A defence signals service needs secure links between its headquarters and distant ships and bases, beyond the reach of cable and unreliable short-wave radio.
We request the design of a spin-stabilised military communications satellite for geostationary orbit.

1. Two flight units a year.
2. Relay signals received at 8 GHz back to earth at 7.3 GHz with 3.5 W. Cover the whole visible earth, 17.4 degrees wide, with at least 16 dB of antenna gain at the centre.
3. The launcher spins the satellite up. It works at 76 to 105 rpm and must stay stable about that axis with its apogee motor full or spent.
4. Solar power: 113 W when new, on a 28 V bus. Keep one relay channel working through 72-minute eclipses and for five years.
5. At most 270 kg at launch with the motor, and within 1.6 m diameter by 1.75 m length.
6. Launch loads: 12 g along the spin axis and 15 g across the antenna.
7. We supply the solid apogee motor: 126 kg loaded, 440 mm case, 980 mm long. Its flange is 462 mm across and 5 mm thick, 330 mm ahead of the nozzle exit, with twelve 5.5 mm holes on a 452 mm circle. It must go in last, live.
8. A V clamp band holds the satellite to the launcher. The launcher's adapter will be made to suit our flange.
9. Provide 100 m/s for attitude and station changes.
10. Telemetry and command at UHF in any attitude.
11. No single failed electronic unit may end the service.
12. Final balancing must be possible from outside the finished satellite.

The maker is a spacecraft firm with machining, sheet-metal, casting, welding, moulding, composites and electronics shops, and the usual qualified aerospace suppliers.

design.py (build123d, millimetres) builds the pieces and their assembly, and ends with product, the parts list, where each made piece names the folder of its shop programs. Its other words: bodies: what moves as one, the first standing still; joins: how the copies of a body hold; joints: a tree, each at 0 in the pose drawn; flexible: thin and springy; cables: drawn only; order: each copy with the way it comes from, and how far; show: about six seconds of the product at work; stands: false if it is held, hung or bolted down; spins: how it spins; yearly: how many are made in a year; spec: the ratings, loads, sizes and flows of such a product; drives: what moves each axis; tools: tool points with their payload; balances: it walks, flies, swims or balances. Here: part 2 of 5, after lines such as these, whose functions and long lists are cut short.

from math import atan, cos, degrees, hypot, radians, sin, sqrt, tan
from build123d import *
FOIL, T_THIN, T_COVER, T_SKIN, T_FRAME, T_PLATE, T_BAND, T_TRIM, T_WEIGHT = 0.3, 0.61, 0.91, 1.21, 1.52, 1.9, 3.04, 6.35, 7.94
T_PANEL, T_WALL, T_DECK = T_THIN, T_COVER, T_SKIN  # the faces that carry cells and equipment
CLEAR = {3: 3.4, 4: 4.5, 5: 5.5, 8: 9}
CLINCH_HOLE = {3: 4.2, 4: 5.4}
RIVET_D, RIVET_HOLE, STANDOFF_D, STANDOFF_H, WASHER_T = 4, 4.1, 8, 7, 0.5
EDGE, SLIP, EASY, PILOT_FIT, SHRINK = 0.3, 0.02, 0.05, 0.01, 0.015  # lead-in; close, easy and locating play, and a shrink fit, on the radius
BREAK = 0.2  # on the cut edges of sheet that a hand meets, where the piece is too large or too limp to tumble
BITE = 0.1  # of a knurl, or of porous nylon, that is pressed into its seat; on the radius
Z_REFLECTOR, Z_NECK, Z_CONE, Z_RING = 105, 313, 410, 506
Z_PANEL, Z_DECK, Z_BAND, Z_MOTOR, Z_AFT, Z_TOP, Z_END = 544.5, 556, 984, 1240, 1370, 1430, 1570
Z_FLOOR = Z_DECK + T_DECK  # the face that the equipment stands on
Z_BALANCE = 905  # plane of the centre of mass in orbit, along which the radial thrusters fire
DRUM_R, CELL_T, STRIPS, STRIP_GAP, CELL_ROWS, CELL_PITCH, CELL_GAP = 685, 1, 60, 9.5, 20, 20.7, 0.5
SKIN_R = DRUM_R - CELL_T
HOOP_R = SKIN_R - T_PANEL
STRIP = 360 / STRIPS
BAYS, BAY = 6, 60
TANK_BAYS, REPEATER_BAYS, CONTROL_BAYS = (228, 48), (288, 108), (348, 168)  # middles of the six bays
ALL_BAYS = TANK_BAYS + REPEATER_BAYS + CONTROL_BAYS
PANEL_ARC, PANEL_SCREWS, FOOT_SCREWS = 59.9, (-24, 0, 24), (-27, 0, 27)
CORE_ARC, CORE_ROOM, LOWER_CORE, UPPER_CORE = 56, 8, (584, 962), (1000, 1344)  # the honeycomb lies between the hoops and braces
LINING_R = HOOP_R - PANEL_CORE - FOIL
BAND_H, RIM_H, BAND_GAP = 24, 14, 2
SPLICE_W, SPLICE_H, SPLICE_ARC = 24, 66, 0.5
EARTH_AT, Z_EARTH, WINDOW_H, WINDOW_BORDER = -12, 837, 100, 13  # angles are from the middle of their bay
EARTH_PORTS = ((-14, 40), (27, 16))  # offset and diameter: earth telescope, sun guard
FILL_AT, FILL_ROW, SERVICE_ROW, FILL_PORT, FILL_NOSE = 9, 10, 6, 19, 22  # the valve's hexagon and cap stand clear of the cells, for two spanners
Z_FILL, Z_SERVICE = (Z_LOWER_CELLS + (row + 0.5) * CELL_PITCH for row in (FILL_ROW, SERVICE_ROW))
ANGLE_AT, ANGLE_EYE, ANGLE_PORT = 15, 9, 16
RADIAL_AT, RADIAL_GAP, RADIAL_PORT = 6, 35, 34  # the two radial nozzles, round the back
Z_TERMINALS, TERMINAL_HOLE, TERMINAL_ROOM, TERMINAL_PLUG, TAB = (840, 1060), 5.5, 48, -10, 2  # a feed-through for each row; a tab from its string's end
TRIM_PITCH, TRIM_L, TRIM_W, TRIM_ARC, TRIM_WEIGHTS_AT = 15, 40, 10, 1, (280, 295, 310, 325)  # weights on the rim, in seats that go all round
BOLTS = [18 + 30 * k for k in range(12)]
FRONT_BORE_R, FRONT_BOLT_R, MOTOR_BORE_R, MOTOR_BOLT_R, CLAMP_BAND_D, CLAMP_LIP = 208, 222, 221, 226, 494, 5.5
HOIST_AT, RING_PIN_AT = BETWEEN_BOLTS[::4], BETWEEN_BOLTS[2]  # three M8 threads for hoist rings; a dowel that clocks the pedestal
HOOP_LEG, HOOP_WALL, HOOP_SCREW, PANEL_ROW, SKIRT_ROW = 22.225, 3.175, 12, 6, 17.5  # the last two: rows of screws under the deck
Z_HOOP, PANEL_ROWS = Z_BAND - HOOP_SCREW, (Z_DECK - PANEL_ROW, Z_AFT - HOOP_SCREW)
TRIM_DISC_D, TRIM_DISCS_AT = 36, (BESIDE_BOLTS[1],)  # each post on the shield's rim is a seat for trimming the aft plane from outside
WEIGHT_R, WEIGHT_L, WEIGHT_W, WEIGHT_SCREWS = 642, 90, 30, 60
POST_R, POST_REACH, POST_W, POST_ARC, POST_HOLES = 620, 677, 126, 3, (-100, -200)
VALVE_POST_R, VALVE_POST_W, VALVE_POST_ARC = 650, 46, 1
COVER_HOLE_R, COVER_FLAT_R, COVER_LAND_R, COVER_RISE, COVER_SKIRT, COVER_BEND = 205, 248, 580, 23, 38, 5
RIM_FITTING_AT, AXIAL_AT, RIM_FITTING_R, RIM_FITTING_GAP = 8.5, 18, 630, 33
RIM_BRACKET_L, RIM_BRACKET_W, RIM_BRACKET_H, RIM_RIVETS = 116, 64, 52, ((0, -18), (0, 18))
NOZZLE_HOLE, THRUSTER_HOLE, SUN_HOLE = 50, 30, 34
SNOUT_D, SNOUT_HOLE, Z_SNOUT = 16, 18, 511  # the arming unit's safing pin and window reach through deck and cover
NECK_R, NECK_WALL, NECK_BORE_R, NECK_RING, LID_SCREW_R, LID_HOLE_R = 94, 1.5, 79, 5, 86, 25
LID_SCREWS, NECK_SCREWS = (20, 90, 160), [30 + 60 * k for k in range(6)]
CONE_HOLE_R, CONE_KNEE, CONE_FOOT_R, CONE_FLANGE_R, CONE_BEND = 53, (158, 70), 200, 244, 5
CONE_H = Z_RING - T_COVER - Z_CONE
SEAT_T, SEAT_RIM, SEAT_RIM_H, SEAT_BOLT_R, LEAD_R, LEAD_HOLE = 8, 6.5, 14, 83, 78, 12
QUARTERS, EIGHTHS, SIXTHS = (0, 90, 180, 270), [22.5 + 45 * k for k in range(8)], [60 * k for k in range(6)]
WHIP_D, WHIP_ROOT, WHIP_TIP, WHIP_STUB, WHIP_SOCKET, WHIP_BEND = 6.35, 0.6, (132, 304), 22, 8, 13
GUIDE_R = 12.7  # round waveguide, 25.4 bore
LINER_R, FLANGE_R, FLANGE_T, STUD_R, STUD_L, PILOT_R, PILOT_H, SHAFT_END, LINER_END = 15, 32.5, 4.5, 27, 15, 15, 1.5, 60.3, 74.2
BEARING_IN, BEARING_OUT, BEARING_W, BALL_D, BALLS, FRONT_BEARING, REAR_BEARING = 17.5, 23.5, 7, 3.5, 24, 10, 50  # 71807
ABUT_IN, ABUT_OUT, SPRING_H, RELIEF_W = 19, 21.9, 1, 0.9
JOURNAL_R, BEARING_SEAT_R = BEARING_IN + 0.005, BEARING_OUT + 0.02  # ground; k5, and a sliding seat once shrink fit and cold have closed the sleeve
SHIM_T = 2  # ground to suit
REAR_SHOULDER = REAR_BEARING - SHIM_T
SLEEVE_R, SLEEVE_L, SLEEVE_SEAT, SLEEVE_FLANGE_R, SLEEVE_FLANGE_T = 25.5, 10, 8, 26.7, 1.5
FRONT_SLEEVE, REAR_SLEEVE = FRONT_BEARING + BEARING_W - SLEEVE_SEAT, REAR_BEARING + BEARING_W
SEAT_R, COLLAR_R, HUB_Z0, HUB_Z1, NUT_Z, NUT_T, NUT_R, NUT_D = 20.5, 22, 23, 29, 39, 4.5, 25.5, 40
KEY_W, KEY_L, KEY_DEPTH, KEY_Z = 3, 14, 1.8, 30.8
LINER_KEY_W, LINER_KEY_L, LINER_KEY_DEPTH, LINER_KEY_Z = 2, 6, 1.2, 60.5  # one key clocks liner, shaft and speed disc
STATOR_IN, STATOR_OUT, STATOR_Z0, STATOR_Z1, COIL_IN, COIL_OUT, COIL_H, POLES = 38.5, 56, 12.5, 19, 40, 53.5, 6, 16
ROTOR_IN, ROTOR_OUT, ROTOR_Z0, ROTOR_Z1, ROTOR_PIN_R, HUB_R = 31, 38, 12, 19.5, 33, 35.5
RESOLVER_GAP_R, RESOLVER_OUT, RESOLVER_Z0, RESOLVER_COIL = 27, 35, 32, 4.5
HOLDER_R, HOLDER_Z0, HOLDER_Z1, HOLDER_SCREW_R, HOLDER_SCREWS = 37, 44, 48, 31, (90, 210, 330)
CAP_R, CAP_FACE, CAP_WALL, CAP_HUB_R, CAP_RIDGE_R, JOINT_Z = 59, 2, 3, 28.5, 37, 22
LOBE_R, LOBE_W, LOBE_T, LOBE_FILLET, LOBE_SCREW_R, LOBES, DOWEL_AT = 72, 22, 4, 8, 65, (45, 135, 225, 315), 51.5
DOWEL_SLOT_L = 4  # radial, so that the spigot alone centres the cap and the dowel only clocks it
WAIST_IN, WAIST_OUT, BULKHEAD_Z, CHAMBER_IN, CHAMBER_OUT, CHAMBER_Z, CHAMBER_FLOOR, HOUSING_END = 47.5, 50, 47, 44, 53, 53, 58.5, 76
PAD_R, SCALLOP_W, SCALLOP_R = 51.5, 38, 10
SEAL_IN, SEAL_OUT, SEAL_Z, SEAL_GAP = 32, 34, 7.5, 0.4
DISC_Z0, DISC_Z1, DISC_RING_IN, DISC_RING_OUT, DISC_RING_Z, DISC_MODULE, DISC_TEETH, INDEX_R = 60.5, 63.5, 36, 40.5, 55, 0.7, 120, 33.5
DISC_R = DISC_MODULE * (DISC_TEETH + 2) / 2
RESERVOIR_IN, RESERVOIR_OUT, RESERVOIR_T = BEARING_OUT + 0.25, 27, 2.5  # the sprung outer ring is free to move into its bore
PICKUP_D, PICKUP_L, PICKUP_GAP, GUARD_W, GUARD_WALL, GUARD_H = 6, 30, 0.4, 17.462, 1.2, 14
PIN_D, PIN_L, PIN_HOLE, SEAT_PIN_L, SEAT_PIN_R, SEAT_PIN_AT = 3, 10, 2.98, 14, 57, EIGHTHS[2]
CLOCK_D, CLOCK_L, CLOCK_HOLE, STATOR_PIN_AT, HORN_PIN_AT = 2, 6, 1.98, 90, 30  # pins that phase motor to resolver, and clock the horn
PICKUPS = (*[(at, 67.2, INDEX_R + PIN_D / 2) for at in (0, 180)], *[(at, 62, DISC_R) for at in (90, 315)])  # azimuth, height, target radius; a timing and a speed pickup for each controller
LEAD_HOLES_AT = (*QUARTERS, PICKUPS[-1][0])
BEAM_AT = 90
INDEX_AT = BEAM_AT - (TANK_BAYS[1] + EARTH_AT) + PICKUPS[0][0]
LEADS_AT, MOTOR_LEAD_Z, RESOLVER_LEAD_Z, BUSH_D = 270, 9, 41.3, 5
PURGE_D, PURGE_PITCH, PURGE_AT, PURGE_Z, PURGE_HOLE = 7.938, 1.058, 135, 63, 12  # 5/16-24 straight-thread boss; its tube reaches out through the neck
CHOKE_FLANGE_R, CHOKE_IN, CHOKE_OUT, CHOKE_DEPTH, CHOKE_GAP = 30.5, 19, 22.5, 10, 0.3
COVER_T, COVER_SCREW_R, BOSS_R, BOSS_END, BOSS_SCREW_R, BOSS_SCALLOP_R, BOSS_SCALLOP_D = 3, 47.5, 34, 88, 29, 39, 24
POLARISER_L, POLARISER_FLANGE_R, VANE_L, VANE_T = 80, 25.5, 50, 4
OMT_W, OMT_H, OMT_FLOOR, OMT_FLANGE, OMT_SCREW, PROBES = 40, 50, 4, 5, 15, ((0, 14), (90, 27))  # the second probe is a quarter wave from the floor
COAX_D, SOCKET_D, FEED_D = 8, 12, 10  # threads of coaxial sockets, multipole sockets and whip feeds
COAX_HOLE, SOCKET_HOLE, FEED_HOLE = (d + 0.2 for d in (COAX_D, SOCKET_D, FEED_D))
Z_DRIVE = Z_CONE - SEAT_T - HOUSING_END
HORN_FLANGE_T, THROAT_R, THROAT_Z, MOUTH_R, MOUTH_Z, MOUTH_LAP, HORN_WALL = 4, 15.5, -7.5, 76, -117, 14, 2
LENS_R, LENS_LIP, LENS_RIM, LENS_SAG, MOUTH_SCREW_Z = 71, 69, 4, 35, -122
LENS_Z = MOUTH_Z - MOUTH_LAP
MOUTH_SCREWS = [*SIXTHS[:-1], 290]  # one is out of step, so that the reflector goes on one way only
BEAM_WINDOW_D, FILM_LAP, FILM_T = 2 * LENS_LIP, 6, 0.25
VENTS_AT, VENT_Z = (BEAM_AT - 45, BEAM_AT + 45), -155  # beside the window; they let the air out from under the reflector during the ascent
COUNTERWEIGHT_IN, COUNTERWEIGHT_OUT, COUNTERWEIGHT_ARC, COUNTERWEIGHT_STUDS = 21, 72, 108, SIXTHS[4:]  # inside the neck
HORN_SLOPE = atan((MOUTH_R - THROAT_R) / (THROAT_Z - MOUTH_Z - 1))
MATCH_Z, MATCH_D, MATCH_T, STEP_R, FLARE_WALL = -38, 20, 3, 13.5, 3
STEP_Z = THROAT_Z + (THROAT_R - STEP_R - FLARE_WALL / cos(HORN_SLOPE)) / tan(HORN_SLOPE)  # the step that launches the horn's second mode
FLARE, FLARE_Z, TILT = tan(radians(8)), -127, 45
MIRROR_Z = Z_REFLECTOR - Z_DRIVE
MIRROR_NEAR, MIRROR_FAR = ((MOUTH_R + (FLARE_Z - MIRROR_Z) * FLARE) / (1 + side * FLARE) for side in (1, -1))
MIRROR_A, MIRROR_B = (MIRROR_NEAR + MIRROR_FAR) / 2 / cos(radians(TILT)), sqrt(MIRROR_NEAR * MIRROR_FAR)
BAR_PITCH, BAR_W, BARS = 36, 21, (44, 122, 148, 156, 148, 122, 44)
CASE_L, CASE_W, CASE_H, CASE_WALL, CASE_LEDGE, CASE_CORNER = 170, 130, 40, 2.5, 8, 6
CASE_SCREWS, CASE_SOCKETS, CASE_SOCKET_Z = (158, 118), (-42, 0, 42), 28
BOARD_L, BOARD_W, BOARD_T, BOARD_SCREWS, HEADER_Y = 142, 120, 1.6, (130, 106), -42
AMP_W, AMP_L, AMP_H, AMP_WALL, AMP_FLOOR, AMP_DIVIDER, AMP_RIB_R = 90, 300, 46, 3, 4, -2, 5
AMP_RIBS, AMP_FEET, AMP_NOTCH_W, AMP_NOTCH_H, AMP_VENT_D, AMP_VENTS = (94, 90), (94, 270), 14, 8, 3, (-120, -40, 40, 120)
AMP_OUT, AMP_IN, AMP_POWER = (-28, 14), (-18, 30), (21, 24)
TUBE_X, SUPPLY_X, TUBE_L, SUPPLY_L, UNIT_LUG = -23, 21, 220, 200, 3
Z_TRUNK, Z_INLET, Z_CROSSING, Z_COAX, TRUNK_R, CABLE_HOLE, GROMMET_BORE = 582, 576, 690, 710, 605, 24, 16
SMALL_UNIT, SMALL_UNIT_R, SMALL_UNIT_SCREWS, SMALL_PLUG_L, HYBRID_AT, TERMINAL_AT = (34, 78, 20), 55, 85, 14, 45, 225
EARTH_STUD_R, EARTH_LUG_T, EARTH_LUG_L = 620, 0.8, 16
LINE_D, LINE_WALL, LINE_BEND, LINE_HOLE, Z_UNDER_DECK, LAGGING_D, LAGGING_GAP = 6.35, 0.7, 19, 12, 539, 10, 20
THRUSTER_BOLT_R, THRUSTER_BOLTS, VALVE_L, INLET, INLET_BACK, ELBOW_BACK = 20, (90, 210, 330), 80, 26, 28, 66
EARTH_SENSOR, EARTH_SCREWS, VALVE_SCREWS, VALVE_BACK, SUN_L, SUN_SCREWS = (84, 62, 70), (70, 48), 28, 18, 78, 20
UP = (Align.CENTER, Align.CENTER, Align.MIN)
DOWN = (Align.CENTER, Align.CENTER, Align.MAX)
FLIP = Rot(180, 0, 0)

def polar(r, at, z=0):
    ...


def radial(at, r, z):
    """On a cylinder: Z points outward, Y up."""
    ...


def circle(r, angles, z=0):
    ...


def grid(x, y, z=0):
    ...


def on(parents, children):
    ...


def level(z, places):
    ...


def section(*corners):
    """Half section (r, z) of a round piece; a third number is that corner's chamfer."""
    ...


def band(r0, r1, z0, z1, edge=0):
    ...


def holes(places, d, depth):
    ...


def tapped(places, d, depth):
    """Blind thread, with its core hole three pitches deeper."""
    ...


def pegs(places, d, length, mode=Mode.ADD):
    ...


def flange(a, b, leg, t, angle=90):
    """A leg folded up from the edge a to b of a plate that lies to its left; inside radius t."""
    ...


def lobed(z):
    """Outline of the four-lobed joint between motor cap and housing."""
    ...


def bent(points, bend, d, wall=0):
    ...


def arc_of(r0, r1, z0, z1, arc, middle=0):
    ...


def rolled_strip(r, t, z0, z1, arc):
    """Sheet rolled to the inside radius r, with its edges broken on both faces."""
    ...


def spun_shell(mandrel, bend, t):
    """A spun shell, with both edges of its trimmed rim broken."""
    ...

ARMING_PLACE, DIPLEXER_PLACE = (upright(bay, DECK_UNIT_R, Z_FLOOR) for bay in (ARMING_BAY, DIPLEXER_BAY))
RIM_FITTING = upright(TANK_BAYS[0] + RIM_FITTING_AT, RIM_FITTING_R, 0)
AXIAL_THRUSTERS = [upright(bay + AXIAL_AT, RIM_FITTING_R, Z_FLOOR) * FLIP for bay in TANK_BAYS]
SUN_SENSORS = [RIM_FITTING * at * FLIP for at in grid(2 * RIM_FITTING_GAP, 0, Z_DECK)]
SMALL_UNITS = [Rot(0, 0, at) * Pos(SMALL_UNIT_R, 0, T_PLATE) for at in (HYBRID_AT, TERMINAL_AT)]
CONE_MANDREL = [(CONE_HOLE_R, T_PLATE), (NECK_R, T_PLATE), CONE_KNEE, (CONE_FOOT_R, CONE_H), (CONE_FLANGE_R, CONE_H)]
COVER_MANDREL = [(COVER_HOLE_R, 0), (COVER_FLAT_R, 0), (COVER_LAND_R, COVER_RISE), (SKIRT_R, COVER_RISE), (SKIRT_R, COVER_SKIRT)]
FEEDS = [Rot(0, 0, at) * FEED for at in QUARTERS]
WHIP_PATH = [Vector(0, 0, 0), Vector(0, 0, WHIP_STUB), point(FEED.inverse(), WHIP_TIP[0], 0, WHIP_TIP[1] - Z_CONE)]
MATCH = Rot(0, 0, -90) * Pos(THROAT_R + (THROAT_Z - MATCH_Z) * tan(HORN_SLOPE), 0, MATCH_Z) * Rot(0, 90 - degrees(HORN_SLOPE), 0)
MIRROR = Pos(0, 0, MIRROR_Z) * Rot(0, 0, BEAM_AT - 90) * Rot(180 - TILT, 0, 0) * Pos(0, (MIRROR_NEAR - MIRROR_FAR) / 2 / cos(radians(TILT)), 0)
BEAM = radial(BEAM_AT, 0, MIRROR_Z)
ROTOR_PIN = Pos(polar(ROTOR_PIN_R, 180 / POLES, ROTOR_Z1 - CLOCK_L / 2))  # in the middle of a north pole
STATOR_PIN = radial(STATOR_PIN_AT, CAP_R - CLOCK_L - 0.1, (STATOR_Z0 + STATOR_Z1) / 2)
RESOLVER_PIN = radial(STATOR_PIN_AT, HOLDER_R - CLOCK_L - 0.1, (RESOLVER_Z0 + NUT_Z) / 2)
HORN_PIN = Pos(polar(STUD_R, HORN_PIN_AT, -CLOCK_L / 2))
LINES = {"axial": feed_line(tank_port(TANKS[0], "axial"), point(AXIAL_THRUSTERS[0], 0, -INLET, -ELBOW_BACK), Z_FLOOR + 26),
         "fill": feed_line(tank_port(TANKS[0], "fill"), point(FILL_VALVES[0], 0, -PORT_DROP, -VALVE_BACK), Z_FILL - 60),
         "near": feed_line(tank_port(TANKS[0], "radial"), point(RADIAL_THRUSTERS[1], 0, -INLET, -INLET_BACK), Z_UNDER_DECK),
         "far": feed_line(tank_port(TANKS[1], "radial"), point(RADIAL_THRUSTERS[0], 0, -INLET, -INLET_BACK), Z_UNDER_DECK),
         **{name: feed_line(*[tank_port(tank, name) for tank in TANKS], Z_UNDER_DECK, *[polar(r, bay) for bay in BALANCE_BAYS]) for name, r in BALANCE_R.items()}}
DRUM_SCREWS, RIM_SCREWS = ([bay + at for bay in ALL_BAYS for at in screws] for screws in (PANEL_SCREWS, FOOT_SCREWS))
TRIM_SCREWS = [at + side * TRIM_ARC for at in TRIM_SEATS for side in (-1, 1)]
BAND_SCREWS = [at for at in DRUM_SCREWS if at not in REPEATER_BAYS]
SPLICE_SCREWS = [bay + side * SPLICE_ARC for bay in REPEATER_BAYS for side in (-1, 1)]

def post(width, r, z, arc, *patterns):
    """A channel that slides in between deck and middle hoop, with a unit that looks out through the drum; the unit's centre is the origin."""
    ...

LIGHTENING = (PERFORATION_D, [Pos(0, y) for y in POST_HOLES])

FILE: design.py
def make_thruster_post():
    nozzles = grid(2 * RADIAL_GAP, 0)
    return post(POST_W, POST_R, Z_BALANCE, POST_ARC, (CLEAR[3], on(nozzles, circle(THRUSTER_BOLT_R, THRUSTER_BOLTS))), (THRUSTER_HOLE, nozzles), LIGHTENING)


def make_valve_post():
    mouths = [Pos(0, z - Z_FILL) for z in (Z_FILL, Z_SERVICE)]
    return post(VALVE_POST_W, VALVE_POST_R, Z_FILL, VALVE_POST_ARC, (CLEAR[3], on(mouths, grid(0, VALVE_SCREWS))), (FILL_PORT - 2, mouths))


def make_balance_weight():
    """Takes up the unbalance that is known from the layout."""
    with BuildPart() as weight:
        with BuildSketch():
            RectangleRounded(WEIGHT_L, WEIGHT_W, 5)
        extrude(amount=T_WEIGHT)
        holes(grid(WEIGHT_SCREWS, 0), CLEAR[4], T_WEIGHT + 1)
    return weight.part


def make_trim_weight():
    """Takes up what the spin-balancing machine finds in the forward plane of the finished satellite."""
    with BuildPart() as weight:
        with BuildSketch():
            RectangleRounded(TRIM_L, TRIM_W, 2)
        extrude(amount=T_TRIM)
        holes(grid(2 * polar(SKIN_R, TRIM_ARC).Y, 0), CLEAR[3], T_TRIM + 1)
    return weight.part


def make_trim_disc():
    """The same for the aft plane; it takes the place of a washer on the heat shield."""
    with BuildPart() as weight:
        revolve(band(CLEAR[3] / 2, TRIM_DISC_D / 2, 0, T_BAND), Axis.Z)
    return weight.part


def make_liquid_balance_line():
    return bent(LINES["liquid"][1], LINE_BEND, LINE_D, LINE_WALL)


def make_gas_balance_line():
    return bent(LINES["gas"][1], LINE_BEND, LINE_D, LINE_WALL)


def make_axial_feed_line():
    return bent(LINES["axial"][1], LINE_BEND, LINE_D, LINE_WALL)


def make_fill_line():
    return bent(LINES["fill"][1], LINE_BEND, LINE_D, LINE_WALL)


def make_near_feed_line():
    return bent(LINES["near"][1], LINE_BEND, LINE_D, LINE_WALL)


def make_far_feed_line():
    return bent(LINES["far"][1], LINE_BEND, LINE_D, LINE_WALL)


# ======== Solar drum. Rolled pieces are centred on +X
ANGLE_OPENING = (ANGLE_AT, Z_FLOOR + ANGLE_EYE, 0, ANGLE_PORT)  # azimuth, height, offset, diameter
WINDOW_OPENINGS = [(FILL_AT, z, 0, FILL_PORT) for z in (Z_FILL, Z_SERVICE)] + [(EARTH_AT, Z_EARTH, x, d) for x, d in EARTH_PORTS]
NOZZLE_OPENINGS = [(RADIAL_AT, Z_BALANCE, side * RADIAL_GAP, RADIAL_PORT) for side in (-1, 1)]


def solar_panel(band_screws, *ports):
    """Outer face of one sixth of the honeycomb drum."""
    trims = [at - ALL_BAYS[0] for at in TRIM_SCREWS if abs(at - ALL_BAYS[0]) < BAY / 2]
    with BuildPart() as panel:
        rolled_strip(HOOP_R, T_PANEL, 0, Z_TOP - Z_PANEL, PANEL_ARC)
        for z, screws in zip((*PANEL_ROWS, Z_BAND), ((*FOOT_SCREWS, *trims), PANEL_SCREWS, band_screws)):
            holes([radial(at, SKIN_R, z - Z_PANEL) for at in screws], CLEAR[3], 4)
        holes([radial(0, SKIN_R, z - Z_PANEL) for z in Z_TERMINALS], TERMINAL_HOLE, 4)
        for at, z, along, d in ports:
            holes([radial(at + degrees(along / SKIN_R), SKIN_R, z - Z_PANEL)], d, 4)
    return panel.part


def make_window_panel():
    return solar_panel(PANEL_SCREWS, *WINDOW_OPENINGS)


def make_plain_panel():
    return solar_panel((PANEL_SCREWS[0], -SPLICE_ARC, SPLICE_ARC, PANEL_SCREWS[2]))


def make_sun_panel():
    return solar_panel(PANEL_SCREWS, ANGLE_OPENING)


def make_nozzle_panel():
    return solar_panel(PANEL_SCREWS, ANGLE_OPENING, *NOZZLE_OPENINGS)


PANEL_BACKS = {"Upper": (UPPER_CORE, []), "Lower": (LOWER_CORE, []), "Window": (LOWER_CORE, WINDOW_OPENINGS), "Nozzle": (LOWER_CORE, NOZZLE_OPENINGS)}


def behind_panel(kind, r, t):
    """Core or inner skin behind one row of cells."""
    (z0, z1), ports = PANEL_BACKS[kind]
    with BuildPart() as layer:
        arc_of(r, r + t, 0, z1 - z0, CORE_ARC)
        holes([radial(0, r, z - z0) for z in Z_TERMINALS if z0 < z < z1], TERMINAL_ROOM, 10)
        for at, z, along, d in ports:
            holes([radial(at + degrees(along / SKIN_R), r, z - z0)], d + CORE_ROOM, 10)
    return layer.part


def make_upper_lining():
    return behind_panel("Upper", LINING_R, FOIL)


def make_lower_lining():
    return behind_panel("Lower", LINING_R, FOIL)


def make_window_lining():
    return behind_panel("Window", LINING_R, FOIL)


def make_nozzle_lining():
    return behind_panel("Nozzle", LINING_R, FOIL)


BAND_RUNS = {"short": (TANK_BAYS[0] + EARTH_AT + STRIP, REPEATER_BAYS[0] - 0.05), "long": (REPEATER_BAYS[0] + 0.05, TANK_BAYS[0] + 180 + EARTH_AT - STRIP)}


def middle_band(start, end):
    with BuildPart() as strap:
        rolled_strip(SKIN_R, T_BAND, -BAND_H / 2, BAND_H / 2, end - start)
        screws = [start + (at - start) % 360 for at in BAND_SCREWS + SPLICE_SCREWS]
        holes([radial(at - (start + end) / 2, SKIN_R, 0) for at in screws if at < end], CLEAR[3], 5)
    return strap.part


def make_short_band():
    return middle_band(*BAND_RUNS["short"])


def make_long_band():
    return middle_band(*BAND_RUNS["long"])


def make_splice_plate():
    with BuildPart() as plate:
        with BuildSketch():
            with Locations((0, (SPLICE_H - BAND_H) / 2 + 2)):
                RectangleRounded(SPLICE_W, SPLICE_H, 4)
            with Locations(*grid(2 * polar(SKIN_R + T_BAND, SPLICE_ARC).Y, 0)):
                Circle(CLEAR[3] / 2, mode=Mode.SUBTRACT)
            with Locations((0, SPLICE_H - BAND_H)):
                Circle(4, mode=Mode.SUBTRACT)  # eye for the umbilical's lanyard
        extrude(amount=T_BAND)
    return plate.part


def make_rim_strip():
    with BuildPart() as strip:
        rolled_strip(SKIN_R, T_PLATE, -RIM_H, 0, PANEL_ARC)
    return strip.part


WINDOW_ARC = 2 * STRIP
OPENING_ARC = WINDOW_ARC - degrees(2 * WINDOW_BORDER / SKIN_R)
GUARD_ARC = OPENING_ARC - 0.05


def make_window_frame():
    opening = WINDOW_H / 2 - WINDOW_BORDER
    with BuildPart() as frame:
        arc_of(SKIN_R, SKIN_R + T_PLATE, -WINDOW_H / 2, WINDOW_H / 2, WINDOW_ARC)
        revolve(band(HOOP_R, DRUM_R + 5, -opening, opening).rotate(Axis.Z, -OPENING_ARC / 2), Axis.Z, OPENING_ARC, mode=Mode.SUBTRACT)
    return frame.part


def make_sun_guard():
    """Matt black mask round the earth sensor's two eyes."""
    half = WINDOW_H / 2 - WINDOW_BORDER - 0.3
    with BuildPart() as guard:
        arc_of(SKIN_R, SKIN_R + T_THIN, -half, half, GUARD_ARC)
        for x, d in EARTH_PORTS:
            holes([radial(degrees(x / SKIN_R), SKIN_R, 0)], d, 4)
    return guard.part


# ======== End cover and pedestal
RING_HOLES = ((CLEAR[5], BOLTS), (CLEAR[8], HOIST_AT), (PIN_D + 0.1, [RING_PIN_AT]))


def make_end_cover():
    """A spun shell, with the forward blanket bonded inside it."""
    with BuildPart() as cover:
        spun_shell(COVER_MANDREL, COVER_BEND, T_COVER)
        for d, angles in RING_HOLES:
            holes(circle(FRONT_BOLT_R, angles), d, 3)
        holes([radial(at, SKIN_R, Z_DECK - SKIRT_ROW - Z_RING) for at in RIM_SCREWS], CLEAR[3], 3)
        holes(level(0, [ARMING_PLACE]), SNOUT_HOLE, COVER_RISE)
        holes(level(COVER_RISE, SUN_SENSORS), SUN_HOLE, 3)
        with Locations(*[at * FLIP for at in level(COVER_RISE - T_COVER, AXIAL_THRUSTERS)]):
            CounterSinkHole(NOZZLE_HOLE / 2, NOZZLE_HOLE / 2 + BREAK, 3, 90)
        holes([RIM_FITTING * Pos(x, y, COVER_RISE) for x, y in RIM_RIVETS], RIVET_HOLE, 3)
    return cover.part


def make_rim_bracket():
    """Triangular cheeks that shade the two sun sensors from the axial thruster's plume."""
    t, x, y = T_FRAME, RIM_BRACKET_L / 2, RIM_BRACKET_W / 2
    with BuildPart() as bracket:
        with BuildSketch():
            Rectangle(RIM_BRACKET_L, RIM_BRACKET_W)
            with Locations(*grid(2 * RIM_FITTING_GAP, 0)):
                Circle(SUN_HOLE / 2, mode=Mode.SUBTRACT)
            with Locations(*RIM_RIVETS):
                Circle(RIVET_HOLE / 2, mode=Mode.SUBTRACT)
        extrude(amount=t)
        for side in (-1, 1):
            flange((side * x, side * y), (-side * x, side * y), RIM_BRACKET_H, t)
        with BuildSketch(Plane.XZ):
            Polygon((-x, 12), (x / 3, RIM_BRACKET_H), (-x, RIM_BRACKET_H), align=None)
            with Locations((RIM_FITTING_GAP, RIM_BRACKET_H / 2 + 4)):
                Circle(12)
        extrude(amount=RIM_BRACKET_W, both=True, mode=Mode.SUBTRACT)
    return bracket.part


SMALL_UNIT_FIXINGS = on(SMALL_UNITS, grid(0, SMALL_UNIT_SCREWS))


def make_pedestal():
    with BuildPart() as cone:
        spun_shell(CONE_MANDREL, CONE_BEND, T_PLATE)
        for d, angles in RING_HOLES:
            holes(circle(FRONT_BOLT_R, angles, CONE_H), d, 3)
        holes(circle(SEAT_PIN_R, [SEAT_PIN_AT]), PIN_D + 0.1, 3)
        holes(circle(SEAT_BOLT_R, EIGHTHS), CLEAR[4], 3)
        holes(circle(LEAD_R, LEAD_HOLES_AT), LEAD_HOLE, 3)
        holes(SMALL_UNIT_FIXINGS, CLEAR[3], 3)
        holes(FEEDS, FEED_HOLE, 4)
    return cone.part


def make_drive_seat():
    r = NECK_R - NECK_WALL - 0.05
    with BuildPart() as seat:
        revolve(section((PAD_R + EASY + SLIP, 0, EDGE), (r, 0, 0.5), (r, -SEAT_RIM_H, 1), (r - SEAT_RIM + 1, -SEAT_RIM_H, EDGE), (r - SEAT_RIM + 1, -SEAT_T), (PAD_R + EASY + SLIP, -SEAT_T, 0.5)), Axis.Z)
        holes(circle(LOBE_SCREW_R, EIGHTHS) + circle(SEAT_BOLT_R, EIGHTHS), 4, SEAT_T + 1)
        holes(circle(LEAD_R, LEAD_HOLES_AT), LEAD_HOLE, SEAT_T + 1)
        holes(circle(SEAT_PIN_R, [SEAT_PIN_AT]), PIN_HOLE, SEAT_T + 1)
        holes(SMALL_UNIT_FIXINGS, 3, SEAT_T + T_PLATE + 1)
        holes([radial(at, r, 3 - SEAT_RIM_H) for at in NECK_SCREWS], 3, SEAT_RIM + 1)
    return seat.part


LID_FIXINGS = circle(LID_SCREW_R, LID_SCREWS)


def make_neck():
    height, inside = Z_CONE - Z_NECK, NECK_R - NECK_WALL
    with BuildPart() as neck:
        revolve(section((NECK_BORE_R, 0, EDGE), (NECK_R, 0, EDGE), (NECK_R, height), (inside, height, 0.5), (inside, NECK_RING), (NECK_BORE_R, NECK_RING)), Axis.Z)
        holes(on([Rot(0, 0, 0), Rot(0, 0, 180)], LID_FIXINGS), 3, NECK_RING + 1)
        holes([radial(at, NECK_R, height - SEAT_RIM_H + 3) for at in NECK_SCREWS], CLEAR[3], 3)
        holes([radial(PURGE_AT, NECK_R, Z_DRIVE + PURGE_Z - Z_NECK)], PURGE_HOLE, 3)
    return neck.part


def make_neck_lid():
    """One of two halves that close the neck round the horn's throat."""
    with BuildPart() as lid:
        with BuildSketch():
            Circle(NECK_R)
            Circle(LID_HOLE_R, mode=Mode.SUBTRACT)
            with Locations((0, NECK_R + 0.2)):
                Rectangle(2 * NECK_R, 2 * NECK_R, mode=Mode.INTERSECT)
            with Locations(*LID_FIXINGS):
                Circle(CLEAR[3] / 2, mode=Mode.SUBTRACT)
        extrude(amount=T_COVER)
        chamfer(lid.faces().sort_by(Axis.Z)[0].outer_wire().edges(), BREAK)
    return lid.part


def make_whip():
    return bent(WHIP_PATH, WHIP_BEND, WHIP_D)


# ======== Despin drive
def make_motor_cap():
    flange_gap, hub_end, step = FLANGE_T + 0.5, FRONT_SLEEVE + SLEEVE_L, FRONT_SLEEVE + SLEEVE_FLANGE_T
    groove_in, groove_out, groove_z, floor = SEAL_IN - SEAL_GAP, SEAL_OUT + SEAL_GAP, SEAL_Z + 0.5, CAP_FACE + CAP_WALL
    with BuildPart() as cap:
        revolve(section((groove_out, CAP_FACE), (CAP_R, CAP_FACE, EDGE), (CAP_R, JOINT_Z), (STATOR_OUT + SLIP, JOINT_Z, EDGE), (STATOR_OUT + SLIP, STATOR_Z0), (STATOR_OUT - 1, STATOR_Z0),
                        (STATOR_OUT - 1, floor), (CAP_RIDGE_R, floor), (CAP_RIDGE_R, step), (CAP_HUB_R, step), (CAP_HUB_R, hub_end + RESERVOIR_T), (RESERVOIR_OUT, hub_end + RESERVOIR_T),
                        (RESERVOIR_OUT, hub_end), (SLEEVE_R, hub_end), (SLEEVE_R, step), (RESERVOIR_OUT, step), (RESERVOIR_OUT, flange_gap),
                        (groove_in, flange_gap), (groove_in, groove_z), (groove_out, groove_z)), Axis.Z)
        with BuildSketch(Plane.XY.offset(JOINT_Z - LOBE_T)):
            add(lobed(0))
            Circle(CAP_R - 1, mode=Mode.SUBTRACT)
        extrude(amount=LOBE_T)
        holes(circle(LOBE_SCREW_R, LOBES, JOINT_Z), CLEAR[4], LOBE_T + 1)
        with BuildSketch(Plane.XY.offset(JOINT_Z)):
            with PolarLocations(LOBE_SCREW_R, 1, DOWEL_AT):
                SlotOverall(DOWEL_SLOT_L, PIN_D + SLIP)
        extrude(amount=-LOBE_T, mode=Mode.SUBTRACT)
        pegs([STATOR_PIN], CLOCK_HOLE, CLOCK_L + 1, Mode.SUBTRACT)
        holes([radial(LEADS_AT, CAP_R, MOTOR_LEAD_Z)], BUSH_D, 6)
    return cap.part


def housing_section():
    """The drive housing as it leaves the lathe; its spigot holds the two bearing seats in line."""
    lobes, flange_z, bore = JOINT_Z + LOBE_T + 2, HOUSING_END - LOBE_T, STATOR_OUT - 1.5
    step = REAR_SLEEVE - SLEEVE_FLANGE_T
    return section((bore, STATOR_Z1), (STATOR_OUT + SLIP - PILOT_FIT, STATOR_Z1, 0.5), (STATOR_OUT + SLIP - PILOT_FIT, JOINT_Z), (LOBE_R, JOINT_Z), (LOBE_R, lobes), (CAP_R - 1, lobes), (WAIST_OUT, lobes + 8), (WAIST_OUT, CHAMBER_Z),
                   (CHAMBER_OUT, CHAMBER_Z), (CHAMBER_OUT, flange_z), (LOBE_R, flange_z), (LOBE_R, HOUSING_END), (CHAMBER_IN, HOUSING_END, 0.5), (CHAMBER_IN, CHAMBER_FLOOR),
                   (RESERVOIR_OUT, CHAMBER_FLOOR, EDGE), (RESERVOIR_OUT, step), (SLEEVE_R, step, EDGE), (SLEEVE_R, HOLDER_Z1), (HOLDER_R, HOLDER_Z1), (HOLDER_R, BULKHEAD_Z, EDGE),
                   (WAIST_IN, BULKHEAD_Z), (WAIST_IN, lobes + 6), (bore, lobes - 1))


def make_drive_housing():
    """Rear half of the housing, with the eight-lobed mounting flange."""
    with BuildPart() as housing:
        revolve(housing_section(), Axis.Z)
        with BuildSketch(Plane.XY.offset(JOINT_Z)):
            Circle(LOBE_R + 1)
            add(lobed(0), mode=Mode.SUBTRACT)
        extrude(amount=LOBE_T + 3, mode=Mode.SUBTRACT)
        with BuildSketch(Plane.XY.offset(CHAMBER_Z - 1)):
            with PolarLocations(PAD_R + SCALLOP_W / 2, 8):
                RectangleRounded(SCALLOP_W, SCALLOP_W, SCALLOP_R)
        extrude(amount=HOUSING_END, mode=Mode.SUBTRACT)
        revolve(band(DISC_RING_IN - SEAL_GAP, DISC_RING_OUT + 1, DISC_RING_Z - 0.5, CHAMBER_FLOOR + 1), Axis.Z, mode=Mode.SUBTRACT)
        holes(circle(LOBE_SCREW_R, LOBES, JOINT_Z), 4, LOBE_T + 3)
        holes(circle(LOBE_SCREW_R, [DOWEL_AT], JOINT_Z), PIN_HOLE, LOBE_T + 3)
        holes(circle(LOBE_SCREW_R, EIGHTHS, HOUSING_END), CLEAR[4], LOBE_T + 1)
        holes(circle(SEAT_PIN_R, [SEAT_PIN_AT], HOUSING_END), PIN_D + 0.1, LOBE_T + 1)
        tapped(circle(COVER_SCREW_R, EIGHTHS, HOUSING_END), 3, 7)
        holes(circle(HOLDER_SCREW_R, HOLDER_SCREWS, REAR_SLEEVE), CLEAR[3], 10)
        holes(circle(HOLDER_SCREW_R, HOLDER_SCREWS, REAR_SLEEVE), 6, 3)
        holes([radial(at, PAD_R, z) for at, z, _ in PICKUPS], PICKUP_D, 9)
        holes([radial(PURGE_AT, PAD_R, PURGE_Z)], PURGE_D, 9)
        holes([radial(LEADS_AT, WAIST_OUT, RESOLVER_LEAD_Z)], BUSH_D, 4)
    return housing.part


def make_bearing_sleeve():
    """Shrunk into the housing; its outside is ground to suit its own bore there, and the bearing's seat in the same holding."""
    bore, outside = BEARING_SEAT_R, SLEEVE_R + SHRINK
    with BuildPart() as sleeve:
        revolve(section((bore, 0, EDGE), (SLEEVE_FLANGE_R, 0, EDGE), (SLEEVE_FLANGE_R, SLEEVE_FLANGE_T), (outside, SLEEVE_FLANGE_T), (outside, SLEEVE_L, 0.5),
                        (ABUT_OUT, SLEEVE_L), (ABUT_OUT, SLEEVE_SEAT), (bore, SLEEVE_SEAT)), Axis.Z)
    return sleeve.part


def key_seat(floor, z, length, width):  # DIN 6885 A
    with BuildSketch(Plane.YZ.offset(floor)) as slot:
        with Locations((0, z)):
            SlotOverall(length, width, rotation=90)
    extrude(slot.sketch, amount=2 * width, mode=Mode.SUBTRACT)

def make_shaft():
    bore, seat, abut, relief = LINER_R, SEAT_R - 2 * SLIP, FRONT_BEARING + BEARING_W, NUT_D / 2 - 0.7
    with BuildPart() as shaft:
        revolve(section((bore, FRONT_BEARING + 0.5, EDGE), (JOURNAL_R, FRONT_BEARING + 0.5, EDGE), (JOURNAL_R, abut), (ABUT_IN, abut), (ABUT_IN, HUB_Z0 - 3), (COLLAR_R, HUB_Z0 - 3, EDGE),
                        (COLLAR_R, HUB_Z0), (seat, HUB_Z0), (seat, NUT_Z - 0.5, 0.5), (relief, NUT_Z - 0.5), (relief, NUT_Z + 1), (NUT_D / 2, NUT_Z + 1), (NUT_D / 2, NUT_Z + NUT_T + 1, 0.5),
                        (ABUT_IN, NUT_Z + NUT_T + 1), (ABUT_IN, REAR_SHOULDER), (JOURNAL_R, REAR_SHOULDER), (JOURNAL_R, SHAFT_END, EDGE), (bore, SHAFT_END)), Axis.Z)
        for z in (abut - RELIEF_W, REAR_SHOULDER):  # run-out for the grinding wheel
            revolve(band(BEARING_IN - 0.2, ABUT_IN, z, z + RELIEF_W), Axis.Z, mode=Mode.SUBTRACT)
        key_seat(SEAT_R - KEY_DEPTH, KEY_Z, KEY_L, KEY_W)
        key_seat(LINER_R - LINER_KEY_DEPTH, LINER_KEY_Z, LINER_KEY_L, LINER_KEY_W)
    return shaft.part


def make_waveguide_liner():
    """Its flange carries the horn. It is also the tie bolt of the shaft: the rotary flange draws its shoulder, both inner rings, the shaft,
    the shim, the spacer and the disc together with 8 kN, which keeps them shut under 70 N m."""
    tube = LINER_R - SLIP
    with BuildPart() as liner:
        revolve(section((GUIDE_R, -PILOT_H), (PILOT_R - SLIP, -PILOT_H, EDGE), (PILOT_R - SLIP, 0), (FLANGE_R, 0, EDGE), (FLANGE_R, FLANGE_T, EDGE), (ABUT_IN, FLANGE_T),
                        (ABUT_IN, FRONT_BEARING), (tube, FRONT_BEARING, EDGE), (tube, LINER_END, 0.5), (GUIDE_R, LINER_END)), Axis.Z)
        holes(circle(STUD_R, SIXTHS), 3, FLANGE_T + 1)  # for self-clinching M3 studs
        holes(level(0, [HORN_PIN]), CLOCK_HOLE, FLANGE_T + 1)
        key_seat(LINER_R - LINER_KEY_DEPTH, LINER_KEY_Z, LINER_KEY_L, LINER_KEY_W)
    return liner.part


def make_seal_ring():
    """Labyrinth ring on the liner's flange."""
    with BuildPart() as ring:
        revolve(section((FLANGE_R + EASY, 0, EDGE), (SEAL_OUT, 0, EDGE), (SEAL_OUT, SEAL_Z, EDGE), (SEAL_IN, SEAL_Z), (SEAL_IN, FLANGE_T), (FLANGE_R + EASY, FLANGE_T)), Axis.Z)
    return ring.part


KEYWAY_TOP, KEYWAY_W = SEAT_R - KEY_DEPTH + KEY_W + 0.2, KEY_W + EASY  # DIN 6885, D10
DISC_KEYWAY_TOP, DISC_KEYWAY_W = LINER_R - LINER_KEY_DEPTH + LINER_KEY_W + 0.2, LINER_KEY_W + SLIP


def keyway(z0, z1, top=KEYWAY_TOP, width=KEYWAY_W):
    with Locations((top / 2, 0, z0)):
        Box(top, width, z1 - z0, align=UP, mode=Mode.SUBTRACT)


def make_rotor_hub():
    """A bell that carries the magnet ring back over the front bearing."""
    seat, inside, web = ROTOR_IN - SLIP, ROTOR_IN - 1.5, HUB_Z0 + 2
    with BuildPart() as hub:
        revolve(section((inside, ROTOR_Z0, EDGE), (seat, ROTOR_Z0, EDGE), (seat, ROTOR_Z1), (HUB_R, ROTOR_Z1), (HUB_R, web, 1), (SEAT_R + 4, web), (SEAT_R + 4, HUB_Z1, EDGE),
                        (SEAT_R, HUB_Z1), (SEAT_R, HUB_Z0, EDGE), (inside, HUB_Z0)), Axis.Z)
        keyway(HUB_Z0, HUB_Z1)
        pegs([ROTOR_PIN], CLOCK_HOLE, 2 * CLOCK_L, Mode.SUBTRACT)
    return hub.part


def make_resolver_nut():
    with BuildPart() as nut:
        revolve(band(NUT_D / 2, NUT_R, 0, NUT_T, EDGE), Axis.Z)
        holes(circle((NUT_D / 2 + NUT_R) / 2, QUARTERS), 2.5, NUT_T + 1)  # for a pin spanner
    return nut.part


def make_resolver_holder():
    bore, mouth = RESOLVER_OUT + SLIP, RESOLVER_Z0 - 1
    with BuildPart() as holder:
        revolve(section((RESERVOIR_OUT, HOLDER_Z0), (RESOLVER_OUT - 1, HOLDER_Z0), (RESOLVER_OUT - 1, NUT_Z), (bore, NUT_Z), (bore, mouth, EDGE), (HOLDER_R - SLIP, mouth, EDGE),
                        (HOLDER_R - SLIP, HOLDER_Z1, EDGE), (RESERVOIR_OUT, HOLDER_Z1, EDGE)), Axis.Z)
        holes(circle(HOLDER_SCREW_R, HOLDER_SCREWS, HOLDER_Z1), 3, 5)
        holes([radial(LEADS_AT, HOLDER_R, RESOLVER_LEAD_Z)], BUSH_D, 4)
        pegs([RESOLVER_PIN], CLOCK_HOLE, CLOCK_L + 1, Mode.SUBTRACT)
    return holder.part


def journal_ring(length):
    with BuildPart() as ring:
        revolve(band(BEARING_IN + SLIP, ABUT_IN + 0.3, 0, length, EDGE), Axis.Z)
    return ring.part


def make_preload_shim():
    """Between the shaft's shoulder and the rear bearing. It is ground to suit the closed housing, so that the wave spring stands within 0.02 of its fitted height."""
    return journal_ring(SHIM_T)


def make_disc_spacer():
    return journal_ring(DISC_Z0 - REAR_SLEEVE)


def disc_section():
    return section((LINER_R, DISC_Z0, EDGE), (DISC_RING_IN, DISC_Z0), (DISC_RING_IN, DISC_RING_Z, EDGE), (DISC_RING_OUT, DISC_RING_Z, EDGE), (DISC_RING_OUT, DISC_Z0),
                   (DISC_R, DISC_Z0), (DISC_R, DISC_Z1), (LINER_R, DISC_Z1))


def make_speed_disc():
    """Toothed for the two speed pickups; its ring runs in the housing's labyrinth groove."""
    m, flank = DISC_MODULE, tan(radians(20))
    pitch_r, half = m * DISC_TEETH / 2, radians(360) * m / 8
    tooth = [Vector(pitch_r + rise, side * (half - rise * flank)) for side, rise in ((-1, -1.25 * m), (-1, 1.1 * m), (1, 1.1 * m), (1, -1.25 * m))]
    with BuildPart() as disc:
        revolve(disc_section(), Axis.Z)
        with BuildSketch(Plane.XY.offset(DISC_Z0)):
            Circle(DISC_R + 1)
            Polygon(*[p.rotate(Axis.Z, k * 360 / DISC_TEETH) for k in range(DISC_TEETH) for p in tooth], align=None, mode=Mode.SUBTRACT)
        extrude(amount=DISC_Z1 - DISC_Z0, mode=Mode.SUBTRACT)
        holes(circle(INDEX_R, [INDEX_AT], DISC_Z1), PIN_HOLE, 4)
        keyway(DISC_Z0, DISC_Z1, DISC_KEYWAY_TOP, DISC_KEYWAY_W)
    return disc.part


def make_rotary_flange():
    """The liner's nut, and the turning half of the radio-frequency joint."""
    with BuildPart() as nut:
        revolve(section((LINER_R, DISC_Z1, EDGE), (ABUT_IN + 1, DISC_Z1, EDGE), (ABUT_IN + 1, LINER_END - 2.5), (CHOKE_FLANGE_R, LINER_END - 2.5), (CHOKE_FLANGE_R, LINER_END, EDGE),
                        (LINER_R, LINER_END, EDGE)), Axis.Z)
        holes(grid(2 * CHOKE_FLANGE_R - 9, 0, LINER_END), 3.2, 3)  # for a pin spanner
    return nut.part


def joint_cover_section():
    face, back = LINER_END + CHOKE_GAP, HOUSING_END + COVER_T
    return section((GUIDE_R, face), (CHAMBER_IN - SLIP, face, 0.5), (CHAMBER_IN - SLIP, HOUSING_END), (PAD_R, HOUSING_END), (PAD_R, back, 0.5), (BOSS_R, back), (BOSS_R, BOSS_END),
                   (PILOT_R, BOSS_END, EDGE), (PILOT_R, BOSS_END - PILOT_H - 0.2), (GUIDE_R, BOSS_END - PILOT_H - 0.2))


def make_joint_cover():
    """Closes the housing; the fixed half of the radio-frequency joint, with its quarter-wave choke."""
    with BuildPart() as cover:
        revolve(joint_cover_section(), Axis.Z)
        revolve(band(CHOKE_IN, CHOKE_OUT, LINER_END, LINER_END + CHOKE_GAP + CHOKE_DEPTH), Axis.Z, mode=Mode.SUBTRACT)
        pegs(circle(BOSS_SCALLOP_R, NECK_SCREWS, HOUSING_END + COVER_T), BOSS_SCALLOP_D, 10, Mode.SUBTRACT)
        holes(circle(COVER_SCREW_R, EIGHTHS, HOUSING_END), CLEAR[3], COVER_T + 1)
        tapped(circle(BOSS_SCREW_R, SIXTHS, BOSS_END), 3, 7)
    return cover.part


def make_pickup_guard():
    with BuildPart() as guard:
        with BuildSketch():
            RectangleRounded(GUARD_W, GUARD_W, 2 * GUARD_WALL)
            RectangleRounded(GUARD_W - 2 * GUARD_WALL, GUARD_W - 2 * GUARD_WALL, GUARD_WALL, mode=Mode.SUBTRACT)
        extrude(amount=GUARD_H)
    return guard.part


def make_polariser():
    pilot, end = PILOT_R - SLIP, POLARISER_L
    with BuildPart() as tube:
        revolve(section((GUIDE_R, -PILOT_H), (pilot, -PILOT_H, EDGE), (pilot, 0), (BOSS_R, 0, EDGE), (BOSS_R, 4), (PILOT_R, 4), (PILOT_R, end - 5), (POLARISER_FLANGE_R, end - 5),
                        (POLARISER_FLANGE_R, end, EDGE), (pilot, end), (pilot, end + PILOT_H, EDGE), (GUIDE_R, end + PILOT_H)), Axis.Z)
        holes(circle(BOSS_SCREW_R, SIXTHS), CLEAR[3], 5)
        holes(grid(2 * OMT_SCREW, 2 * OMT_SCREW, end), 3, 6)
    return tube.part


def make_polariser_vane():
    """A quarter-wave plate of low-loss polystyrene at 45 degrees to both probes; the swallow tails match it."""
    x, y, tail = sqrt(GUIDE_R ** 2 - (VANE_T / 2) ** 2) - EASY, VANE_L / 2, 14
    with BuildPart() as vane:
        with BuildSketch() as outline:
            Polygon((-x, -y), (2 - x, -y), (0, tail - y), (x - 2, -y), (x, -y), (x, y), (x - 2, y), (0, y - tail), (2 - x, y), (-x, y), align=None)
            fillet([v for v in outline.vertices() if abs(v.X) < 0.01], 2)
        extrude(amount=VANE_T)
    return vane.part


def make_orthomode_transducer():
    with BuildPart() as block:
        Box(OMT_W, OMT_W, OMT_H, align=UP)
        with BuildSketch(Plane.XY.offset(OMT_FLANGE)):
            with GridLocations(OMT_W + 2, OMT_W + 2, 2, 2):
                RectangleRounded(OMT_W / 2 + 2, OMT_W / 2 + 2, 6)
        extrude(amount=OMT_H, mode=Mode.SUBTRACT)
        holes([Pos()], 2 * GUIDE_R, OMT_H - OMT_FLOOR)
        holes([Pos()], 2 * PILOT_R, PILOT_H + 0.2)
        holes(grid(2 * OMT_SCREW, 2 * OMT_SCREW), CLEAR[3], OMT_FLANGE + 1)
        holes([radial(at, OMT_W / 2, z) for at, z in PROBES], COAX_D, 10)
    return block.part


# ======== Antenna
def make_horn():
    spigot, inside, seat = MOUTH_R - HORN_WALL - 0.05, LENS_LIP, LENS_Z + LENS_RIM
    with BuildPart() as horn:
        revolve(section((GUIDE_R, -PILOT_H - 0.2), (PILOT_R, -PILOT_H - 0.2), (PILOT_R, 0, EDGE), (SEAL_IN, 0, EDGE), (SEAL_IN, -HORN_FLANGE_T), (THROAT_R, -HORN_FLANGE_T), (THROAT_R, THROAT_Z),
                        (MOUTH_R, MOUTH_Z + 1), (MOUTH_R, MOUTH_Z), (spigot, MOUTH_Z), (spigot, LENS_Z, 0.5), (LENS_R, LENS_Z, EDGE), (LENS_R, seat), (inside, seat),
                        (inside, STEP_Z - (inside - STEP_R) / tan(HORN_SLOPE)), (STEP_R, STEP_Z), (GUIDE_R, STEP_Z)), Axis.Z)
        holes(circle(STUD_R, SIXTHS), CLEAR[3], HORN_FLANGE_T + 1)
        holes(level(0, [HORN_PIN]), CLOCK_D + 0.1, HORN_FLANGE_T + 1)
        holes([radial(at, spigot, MOUTH_SCREW_Z) for at in MOUTH_SCREWS], 3, 5)
        holes([MATCH], 3, FLARE_WALL + 1)
    return horn.part


def make_counterweight():
    """Under two of the horn's nuts; it balances the slanted reflector."""
    with BuildPart() as weight:
        arc_of(COUNTERWEIGHT_IN, COUNTERWEIGHT_OUT, 0, T_BAND, COUNTERWEIGHT_ARC, BEAM_AT + 180)
        fillet(weight.edges().filter_by(Axis.Z), 3)
        holes(circle(STUD_R, COUNTERWEIGHT_STUDS), CLEAR[3], T_BAND + 1)
    return weight.part


def make_matching_cap():
    """Sets how far its screw stands into the horn's throat, where it cancels the lens's echo."""
    with BuildPart() as cap:
        revolve(section((CLEAR[3] / 2, 0), (MATCH_D / 2, 0), (MATCH_D / 2, MATCH_T, 1), (CLEAR[3] / 2, MATCH_T)), Axis.Z)
    return cap.part


def make_lens():
    r, foot = LENS_R - 0.3, LENS_LIP - 0.5
    with BuildPart() as lens:
        with BuildSketch(Plane.XZ):
            with BuildLine():
                Polyline((0, LENS_RIM + LENS_SAG), (0, 0), (r - EDGE, 0), (r, EDGE), (r, LENS_RIM), (foot, LENS_RIM))
                TangentArc((0, LENS_RIM + LENS_SAG), (foot, LENS_RIM), tangent=(1, 0))
            make_face()
        revolve(axis=Axis.Z)
    return lens.part


def flared(r, z):
    return r + (FLARE_Z - z) * FLARE, z


def support_section():
    """The reflector's support before its slant is cut."""
    bore, lip, end = MOUTH_R - HORN_WALL, LENS_LIP, MIRROR_Z - MIRROR_FAR - 2
    return section((bore, MOUTH_Z, EDGE), (MOUTH_R, MOUTH_Z), (MOUTH_R, FLARE_Z), flared(MOUTH_R, end), flared(bore, end), flared(bore, LENS_Z - 15), (lip, LENS_Z - 2), (lip, LENS_Z), (bore, LENS_Z))


def make_reflector_support():
    """A vented laminate shell with a window for the beam; its lip holds the lens."""
    with BuildPart() as support:
        revolve(support_section(), Axis.Z)
        split(bisect_by=Plane(MIRROR), keep=Keep.BOTTOM)
        pegs([BEAM], BEAM_WINDOW_D, 2 * MOUTH_R, Mode.SUBTRACT)
        holes([radial(at, MOUTH_R, MOUTH_SCREW_Z) for at in MOUTH_SCREWS], CLEAR[3], 3)
        holes([radial(at, *flared(MOUTH_R, VENT_Z)) for at in VENTS_AT], CLEAR[3], 3)
    return support.part


def make_reflector():
    with BuildPart() as mirror_plate:
        with BuildSketch():
            Ellipse(MIRROR_B, MIRROR_A)
        extrude(amount=T_THIN)
    return mirror_plate.part


def make_reflector_backing():
    """Barred stiffener on the reflector's back."""
    with BuildPart() as backing:
        with BuildSketch():
            Ellipse(MIRROR_B, MIRROR_A)
            for k, length in enumerate(BARS):
                with Locations((0, (k - len(BARS) // 2) * BAR_PITCH)):
                    SlotOverall(length, BAR_W, mode=Mode.SUBTRACT)
        extrude(amount=T_SKIN)
        chamfer(backing.edges().group_by(Axis.Z)[-1], BREAK)
    return backing.part


# ======== Electronics
CASE_SOCKET_PLACES = [Pos(x, -CASE_W / 2, CASE_SOCKET_Z) * Rot(90, 0, 0) for x in CASE_SOCKETS]
AMP_SOCKET_PLACES = [Pos(x, -AMP_L / 2, z) * Rot(90, 0, 0) for x, z in (AMP_OUT, AMP_IN, AMP_POWER)]
AMP_LID_FIXINGS = grid(*AMP_FEET) + grid(*AMP_RIBS)
AMP_UNIT_FIXINGS = on([Pos(TUBE_X, 10)], grid(0, TUBE_L + 12)) + on([Pos(SUPPLY_X, 10)], grid(0, SUPPLY_L + 12))


def make_controller_case():
    length, width = CASE_L - 2 * CASE_WALL, CASE_W - 2 * CASE_WALL
    with BuildPart() as case:
        with BuildSketch():
            RectangleRounded(CASE_L, CASE_W, CASE_CORNER)
        extrude(amount=CASE_H)
        for floor, (x, y) in ((CASE_LEDGE, (CASE_SCREWS[0] - 12, CASE_SCREWS[1] - 12)), (CASE_WALL, (BOARD_SCREWS[0] - 12, BOARD_SCREWS[1] - 12))):
            with BuildSketch(Plane.XY.offset(floor)):
                RectangleRounded(length, y, CASE_CORNER)
                RectangleRounded(x, width, CASE_CORNER)
            extrude(amount=CASE_H, mode=Mode.SUBTRACT)
        tapped(grid(*CASE_SCREWS, CASE_H), 3, 7)
        tapped([at * FLIP for at in grid(*CASE_SCREWS)], 4, 10)
        holes(grid(*BOARD_SCREWS), 3, CASE_LEDGE + 1)
        holes(CASE_SOCKET_PLACES, SOCKET_HOLE, CASE_WALL + 1)
    return case.part


def make_controller_lid():
    with BuildPart() as lid:
        with BuildSketch():
            RectangleRounded(CASE_L, CASE_W, CASE_CORNER)
            with Locations(*grid(*CASE_SCREWS)):
                Circle(CLEAR[3] / 2, mode=Mode.SUBTRACT)
            Circle(1, mode=Mode.SUBTRACT)  # vent
        extrude(amount=T_FRAME)
    return lid.part


def bare_board():
    with BuildPart() as board:
        Box(BOARD_L, BOARD_W, BOARD_T, align=UP)
        holes(grid(*BOARD_SCREWS), 3.2, BOARD_T + 1)
    return board.part


def make_despin_board():
    return bare_board()


def make_power_board():
    return bare_board()


def amplifier_outline():
    with BuildSketch() as outline:
        RectangleRounded(AMP_W, AMP_L, 2)
        with Locations(*AMP_LID_FIXINGS):
            Circle(AMP_RIB_R)
        fillet([v for v in outline.vertices() if abs(abs(v.X) - AMP_W / 2) < 0.01 and abs(v.Y) < AMP_L / 2 - 3], CASE_CORNER)
    return outline.sketch


def make_amplifier_case():
    """Ribbed trough; a wall parts the tube from its high-voltage supply."""
    with BuildPart() as case:
        extrude(amplifier_outline(), amount=AMP_H)
        with BuildSketch(Plane.XY.offset(AMP_FLOOR)):
            for x0, x1 in ((AMP_WALL - AMP_W / 2, AMP_DIVIDER - AMP_WALL / 2), (AMP_DIVIDER + AMP_WALL / 2, AMP_W / 2 - AMP_WALL)):
                with Locations(((x0 + x1) / 2, 0)):
                    RectangleRounded(x1 - x0, AMP_L - 2 * AMP_WALL, CASE_CORNER)
        extrude(amount=AMP_H, mode=Mode.SUBTRACT)
        with Locations((AMP_DIVIDER, 0, AMP_H)):
            Box(2 * AMP_WALL, AMP_NOTCH_W, AMP_NOTCH_H, align=DOWN, mode=Mode.SUBTRACT)  # for the high-voltage lead
        tapped(on([Pos(0, 0, AMP_H)], AMP_LID_FIXINGS), 3, 7)
        tapped([at * FLIP for at in grid(*AMP_FEET)], 4, 10)
        holes(AMP_UNIT_FIXINGS, 3, AMP_FLOOR + 1)
        holes(AMP_SOCKET_PLACES[:2], COAX_HOLE, AMP_WALL + 2)
        holes(AMP_SOCKET_PLACES[2:], SOCKET_HOLE, AMP_WALL + 2)
    return case.part


def make_amplifier_lid():
    """Both rooms are vented, so that they are in hard vacuum long before the high voltage comes on."""
    with BuildPart() as lid:
        extrude(amplifier_outline(), amount=T_FRAME)
        holes(AMP_LID_FIXINGS, CLEAR[3], T_FRAME + 1)
        holes([Pos(x, y) for x in (TUBE_X, SUPPLY_X) for y in AMP_VENTS], AMP_VENT_D, T_FRAME + 1)
    return lid.part


# ======== Bought: fasteners
def screw(d, length, head, key):
    with BuildPart() as part:
        revolve(section((0, -length), (d / 2, -length, 0.12 * d), (d / 2, 0), *head), Axis.Z)
        with BuildSketch(Plane.XY.offset(head[-1][1])):
            RegularPolygon(key / 2, 6, major_radius=False)
        extrude(amount=-0.4 * d, mode=Mode.SUBTRACT)
    return part.part


def make_button_screw(d, length):  # ISO 7380
    return screw(d, length, ((0.95 * d, 0), (0.95 * d, 0.1 * d), (0.75 * d, 0.38 * d), (0.42 * d, 0.55 * d), (0, 0.55 * d)), {3: 2, 4: 2.5, 5: 3}[d])


def make_cap_screw(d, length):  # ISO 4762
    r = {3: 2.75, 4: 3.5, 5: 4.25}[d]
    return screw(d, length, ((r, 0), (r, d, 0.1 * d), (0, d)), {3: 2.5, 4: 3, 5: 4}[d])


def make_horn_stud():  # self-clinching
    with BuildPart() as stud:
        revolve(section((0, 0), (1.5, 0), (1.5, STUD_L, EDGE), (0, STUD_L)), Axis.Z)
    return stud.part


def hexagon(flats, height):
    with BuildSketch() as outline:
        RegularPolygon(flats / 2, 6, major_radius=False)
    extrude(outline.sketch, amount=height)


def make_nut(d, flats, height):
    with BuildPart() as nut:
        hexagon(flats, height)
        Hole(d / 2)
    return nut.part


def make_rivet(grip):
    r, head = RIVET_D / 2, 0.6 * RIVET_D
    with BuildPart() as rivet:
        revolve(section((0, head), (r, 0.8 * head), (1.75 * r, 0), (r, 0), (r, -grip), (1.75 * r, -grip), (r, -grip - 0.8 * head), (0, -grip - head)), Axis.Z)
    return rivet.part


def make_clinch_nut(d, body, height):
    shank = CLINCH_HOLE[d] / 2
    with BuildPart() as nut:
        revolve(section((d / 2, -0.9), (shank, -0.9), (shank, 0), (body / 2, 0), (body / 2, height), (d / 2, height)), Axis.Z)
    return nut.part


def make_standoff():
    shank, r = CLINCH_HOLE[3] / 2 + BITE, STANDOFF_D / 2
    with BuildPart() as standoff:
        revolve(section((1.5, -1.4), (shank, -1.4), (shank, 0), (r, 0), (r, STANDOFF_H), (1.5, STANDOFF_H)), Axis.Z)
    return standoff.part


def make_ring(bore, d, height):
    """Washers, potted inserts and oil reservoirs."""
    with BuildPart() as ring:
        revolve(band(bore / 2, d / 2, 0, height), Axis.Z)
    return ring.part


def make_earth_lug():
    with BuildPart() as lug:
        Cylinder(4.5, EARTH_LUG_T, align=UP)
        with Locations((EARTH_LUG_L / 2, 0)):
            Box(EARTH_LUG_L, 5, EARTH_LUG_T, align=UP)
        with Locations((EARTH_LUG_L - 4, 0)):
            Box(8, 5, 5, align=UP)
        holes([Pos()], CLEAR[4], 1)
    return lug.part


def make_dowel(d, length):
    with BuildPart() as pin:
        revolve(section((0, 0), (d / 2, 0, EDGE), (d / 2, length, EDGE), (0, length)), Axis.Z)
    return pin.part


def make_key(width, length):
    with BuildPart() as key:
        with BuildSketch():
            SlotOverall(length, width, rotation=90)
        extrude(amount=width)
    return key.part


def make_grommet(t, hole=CABLE_HOLE, bore=GROMMET_BORE):
    r, lip = hole / 2, hole / 2 + hole / 24
    with BuildPart() as grommet:
        revolve(section((bore / 2, -2, 0.8), (lip, -2, 0.8), (lip, 0), (r, 0), (r, t), (lip, t), (lip, t + 2, 0.8), (bore / 2, t + 2, 0.8)), Axis.Z)
    return grommet.part
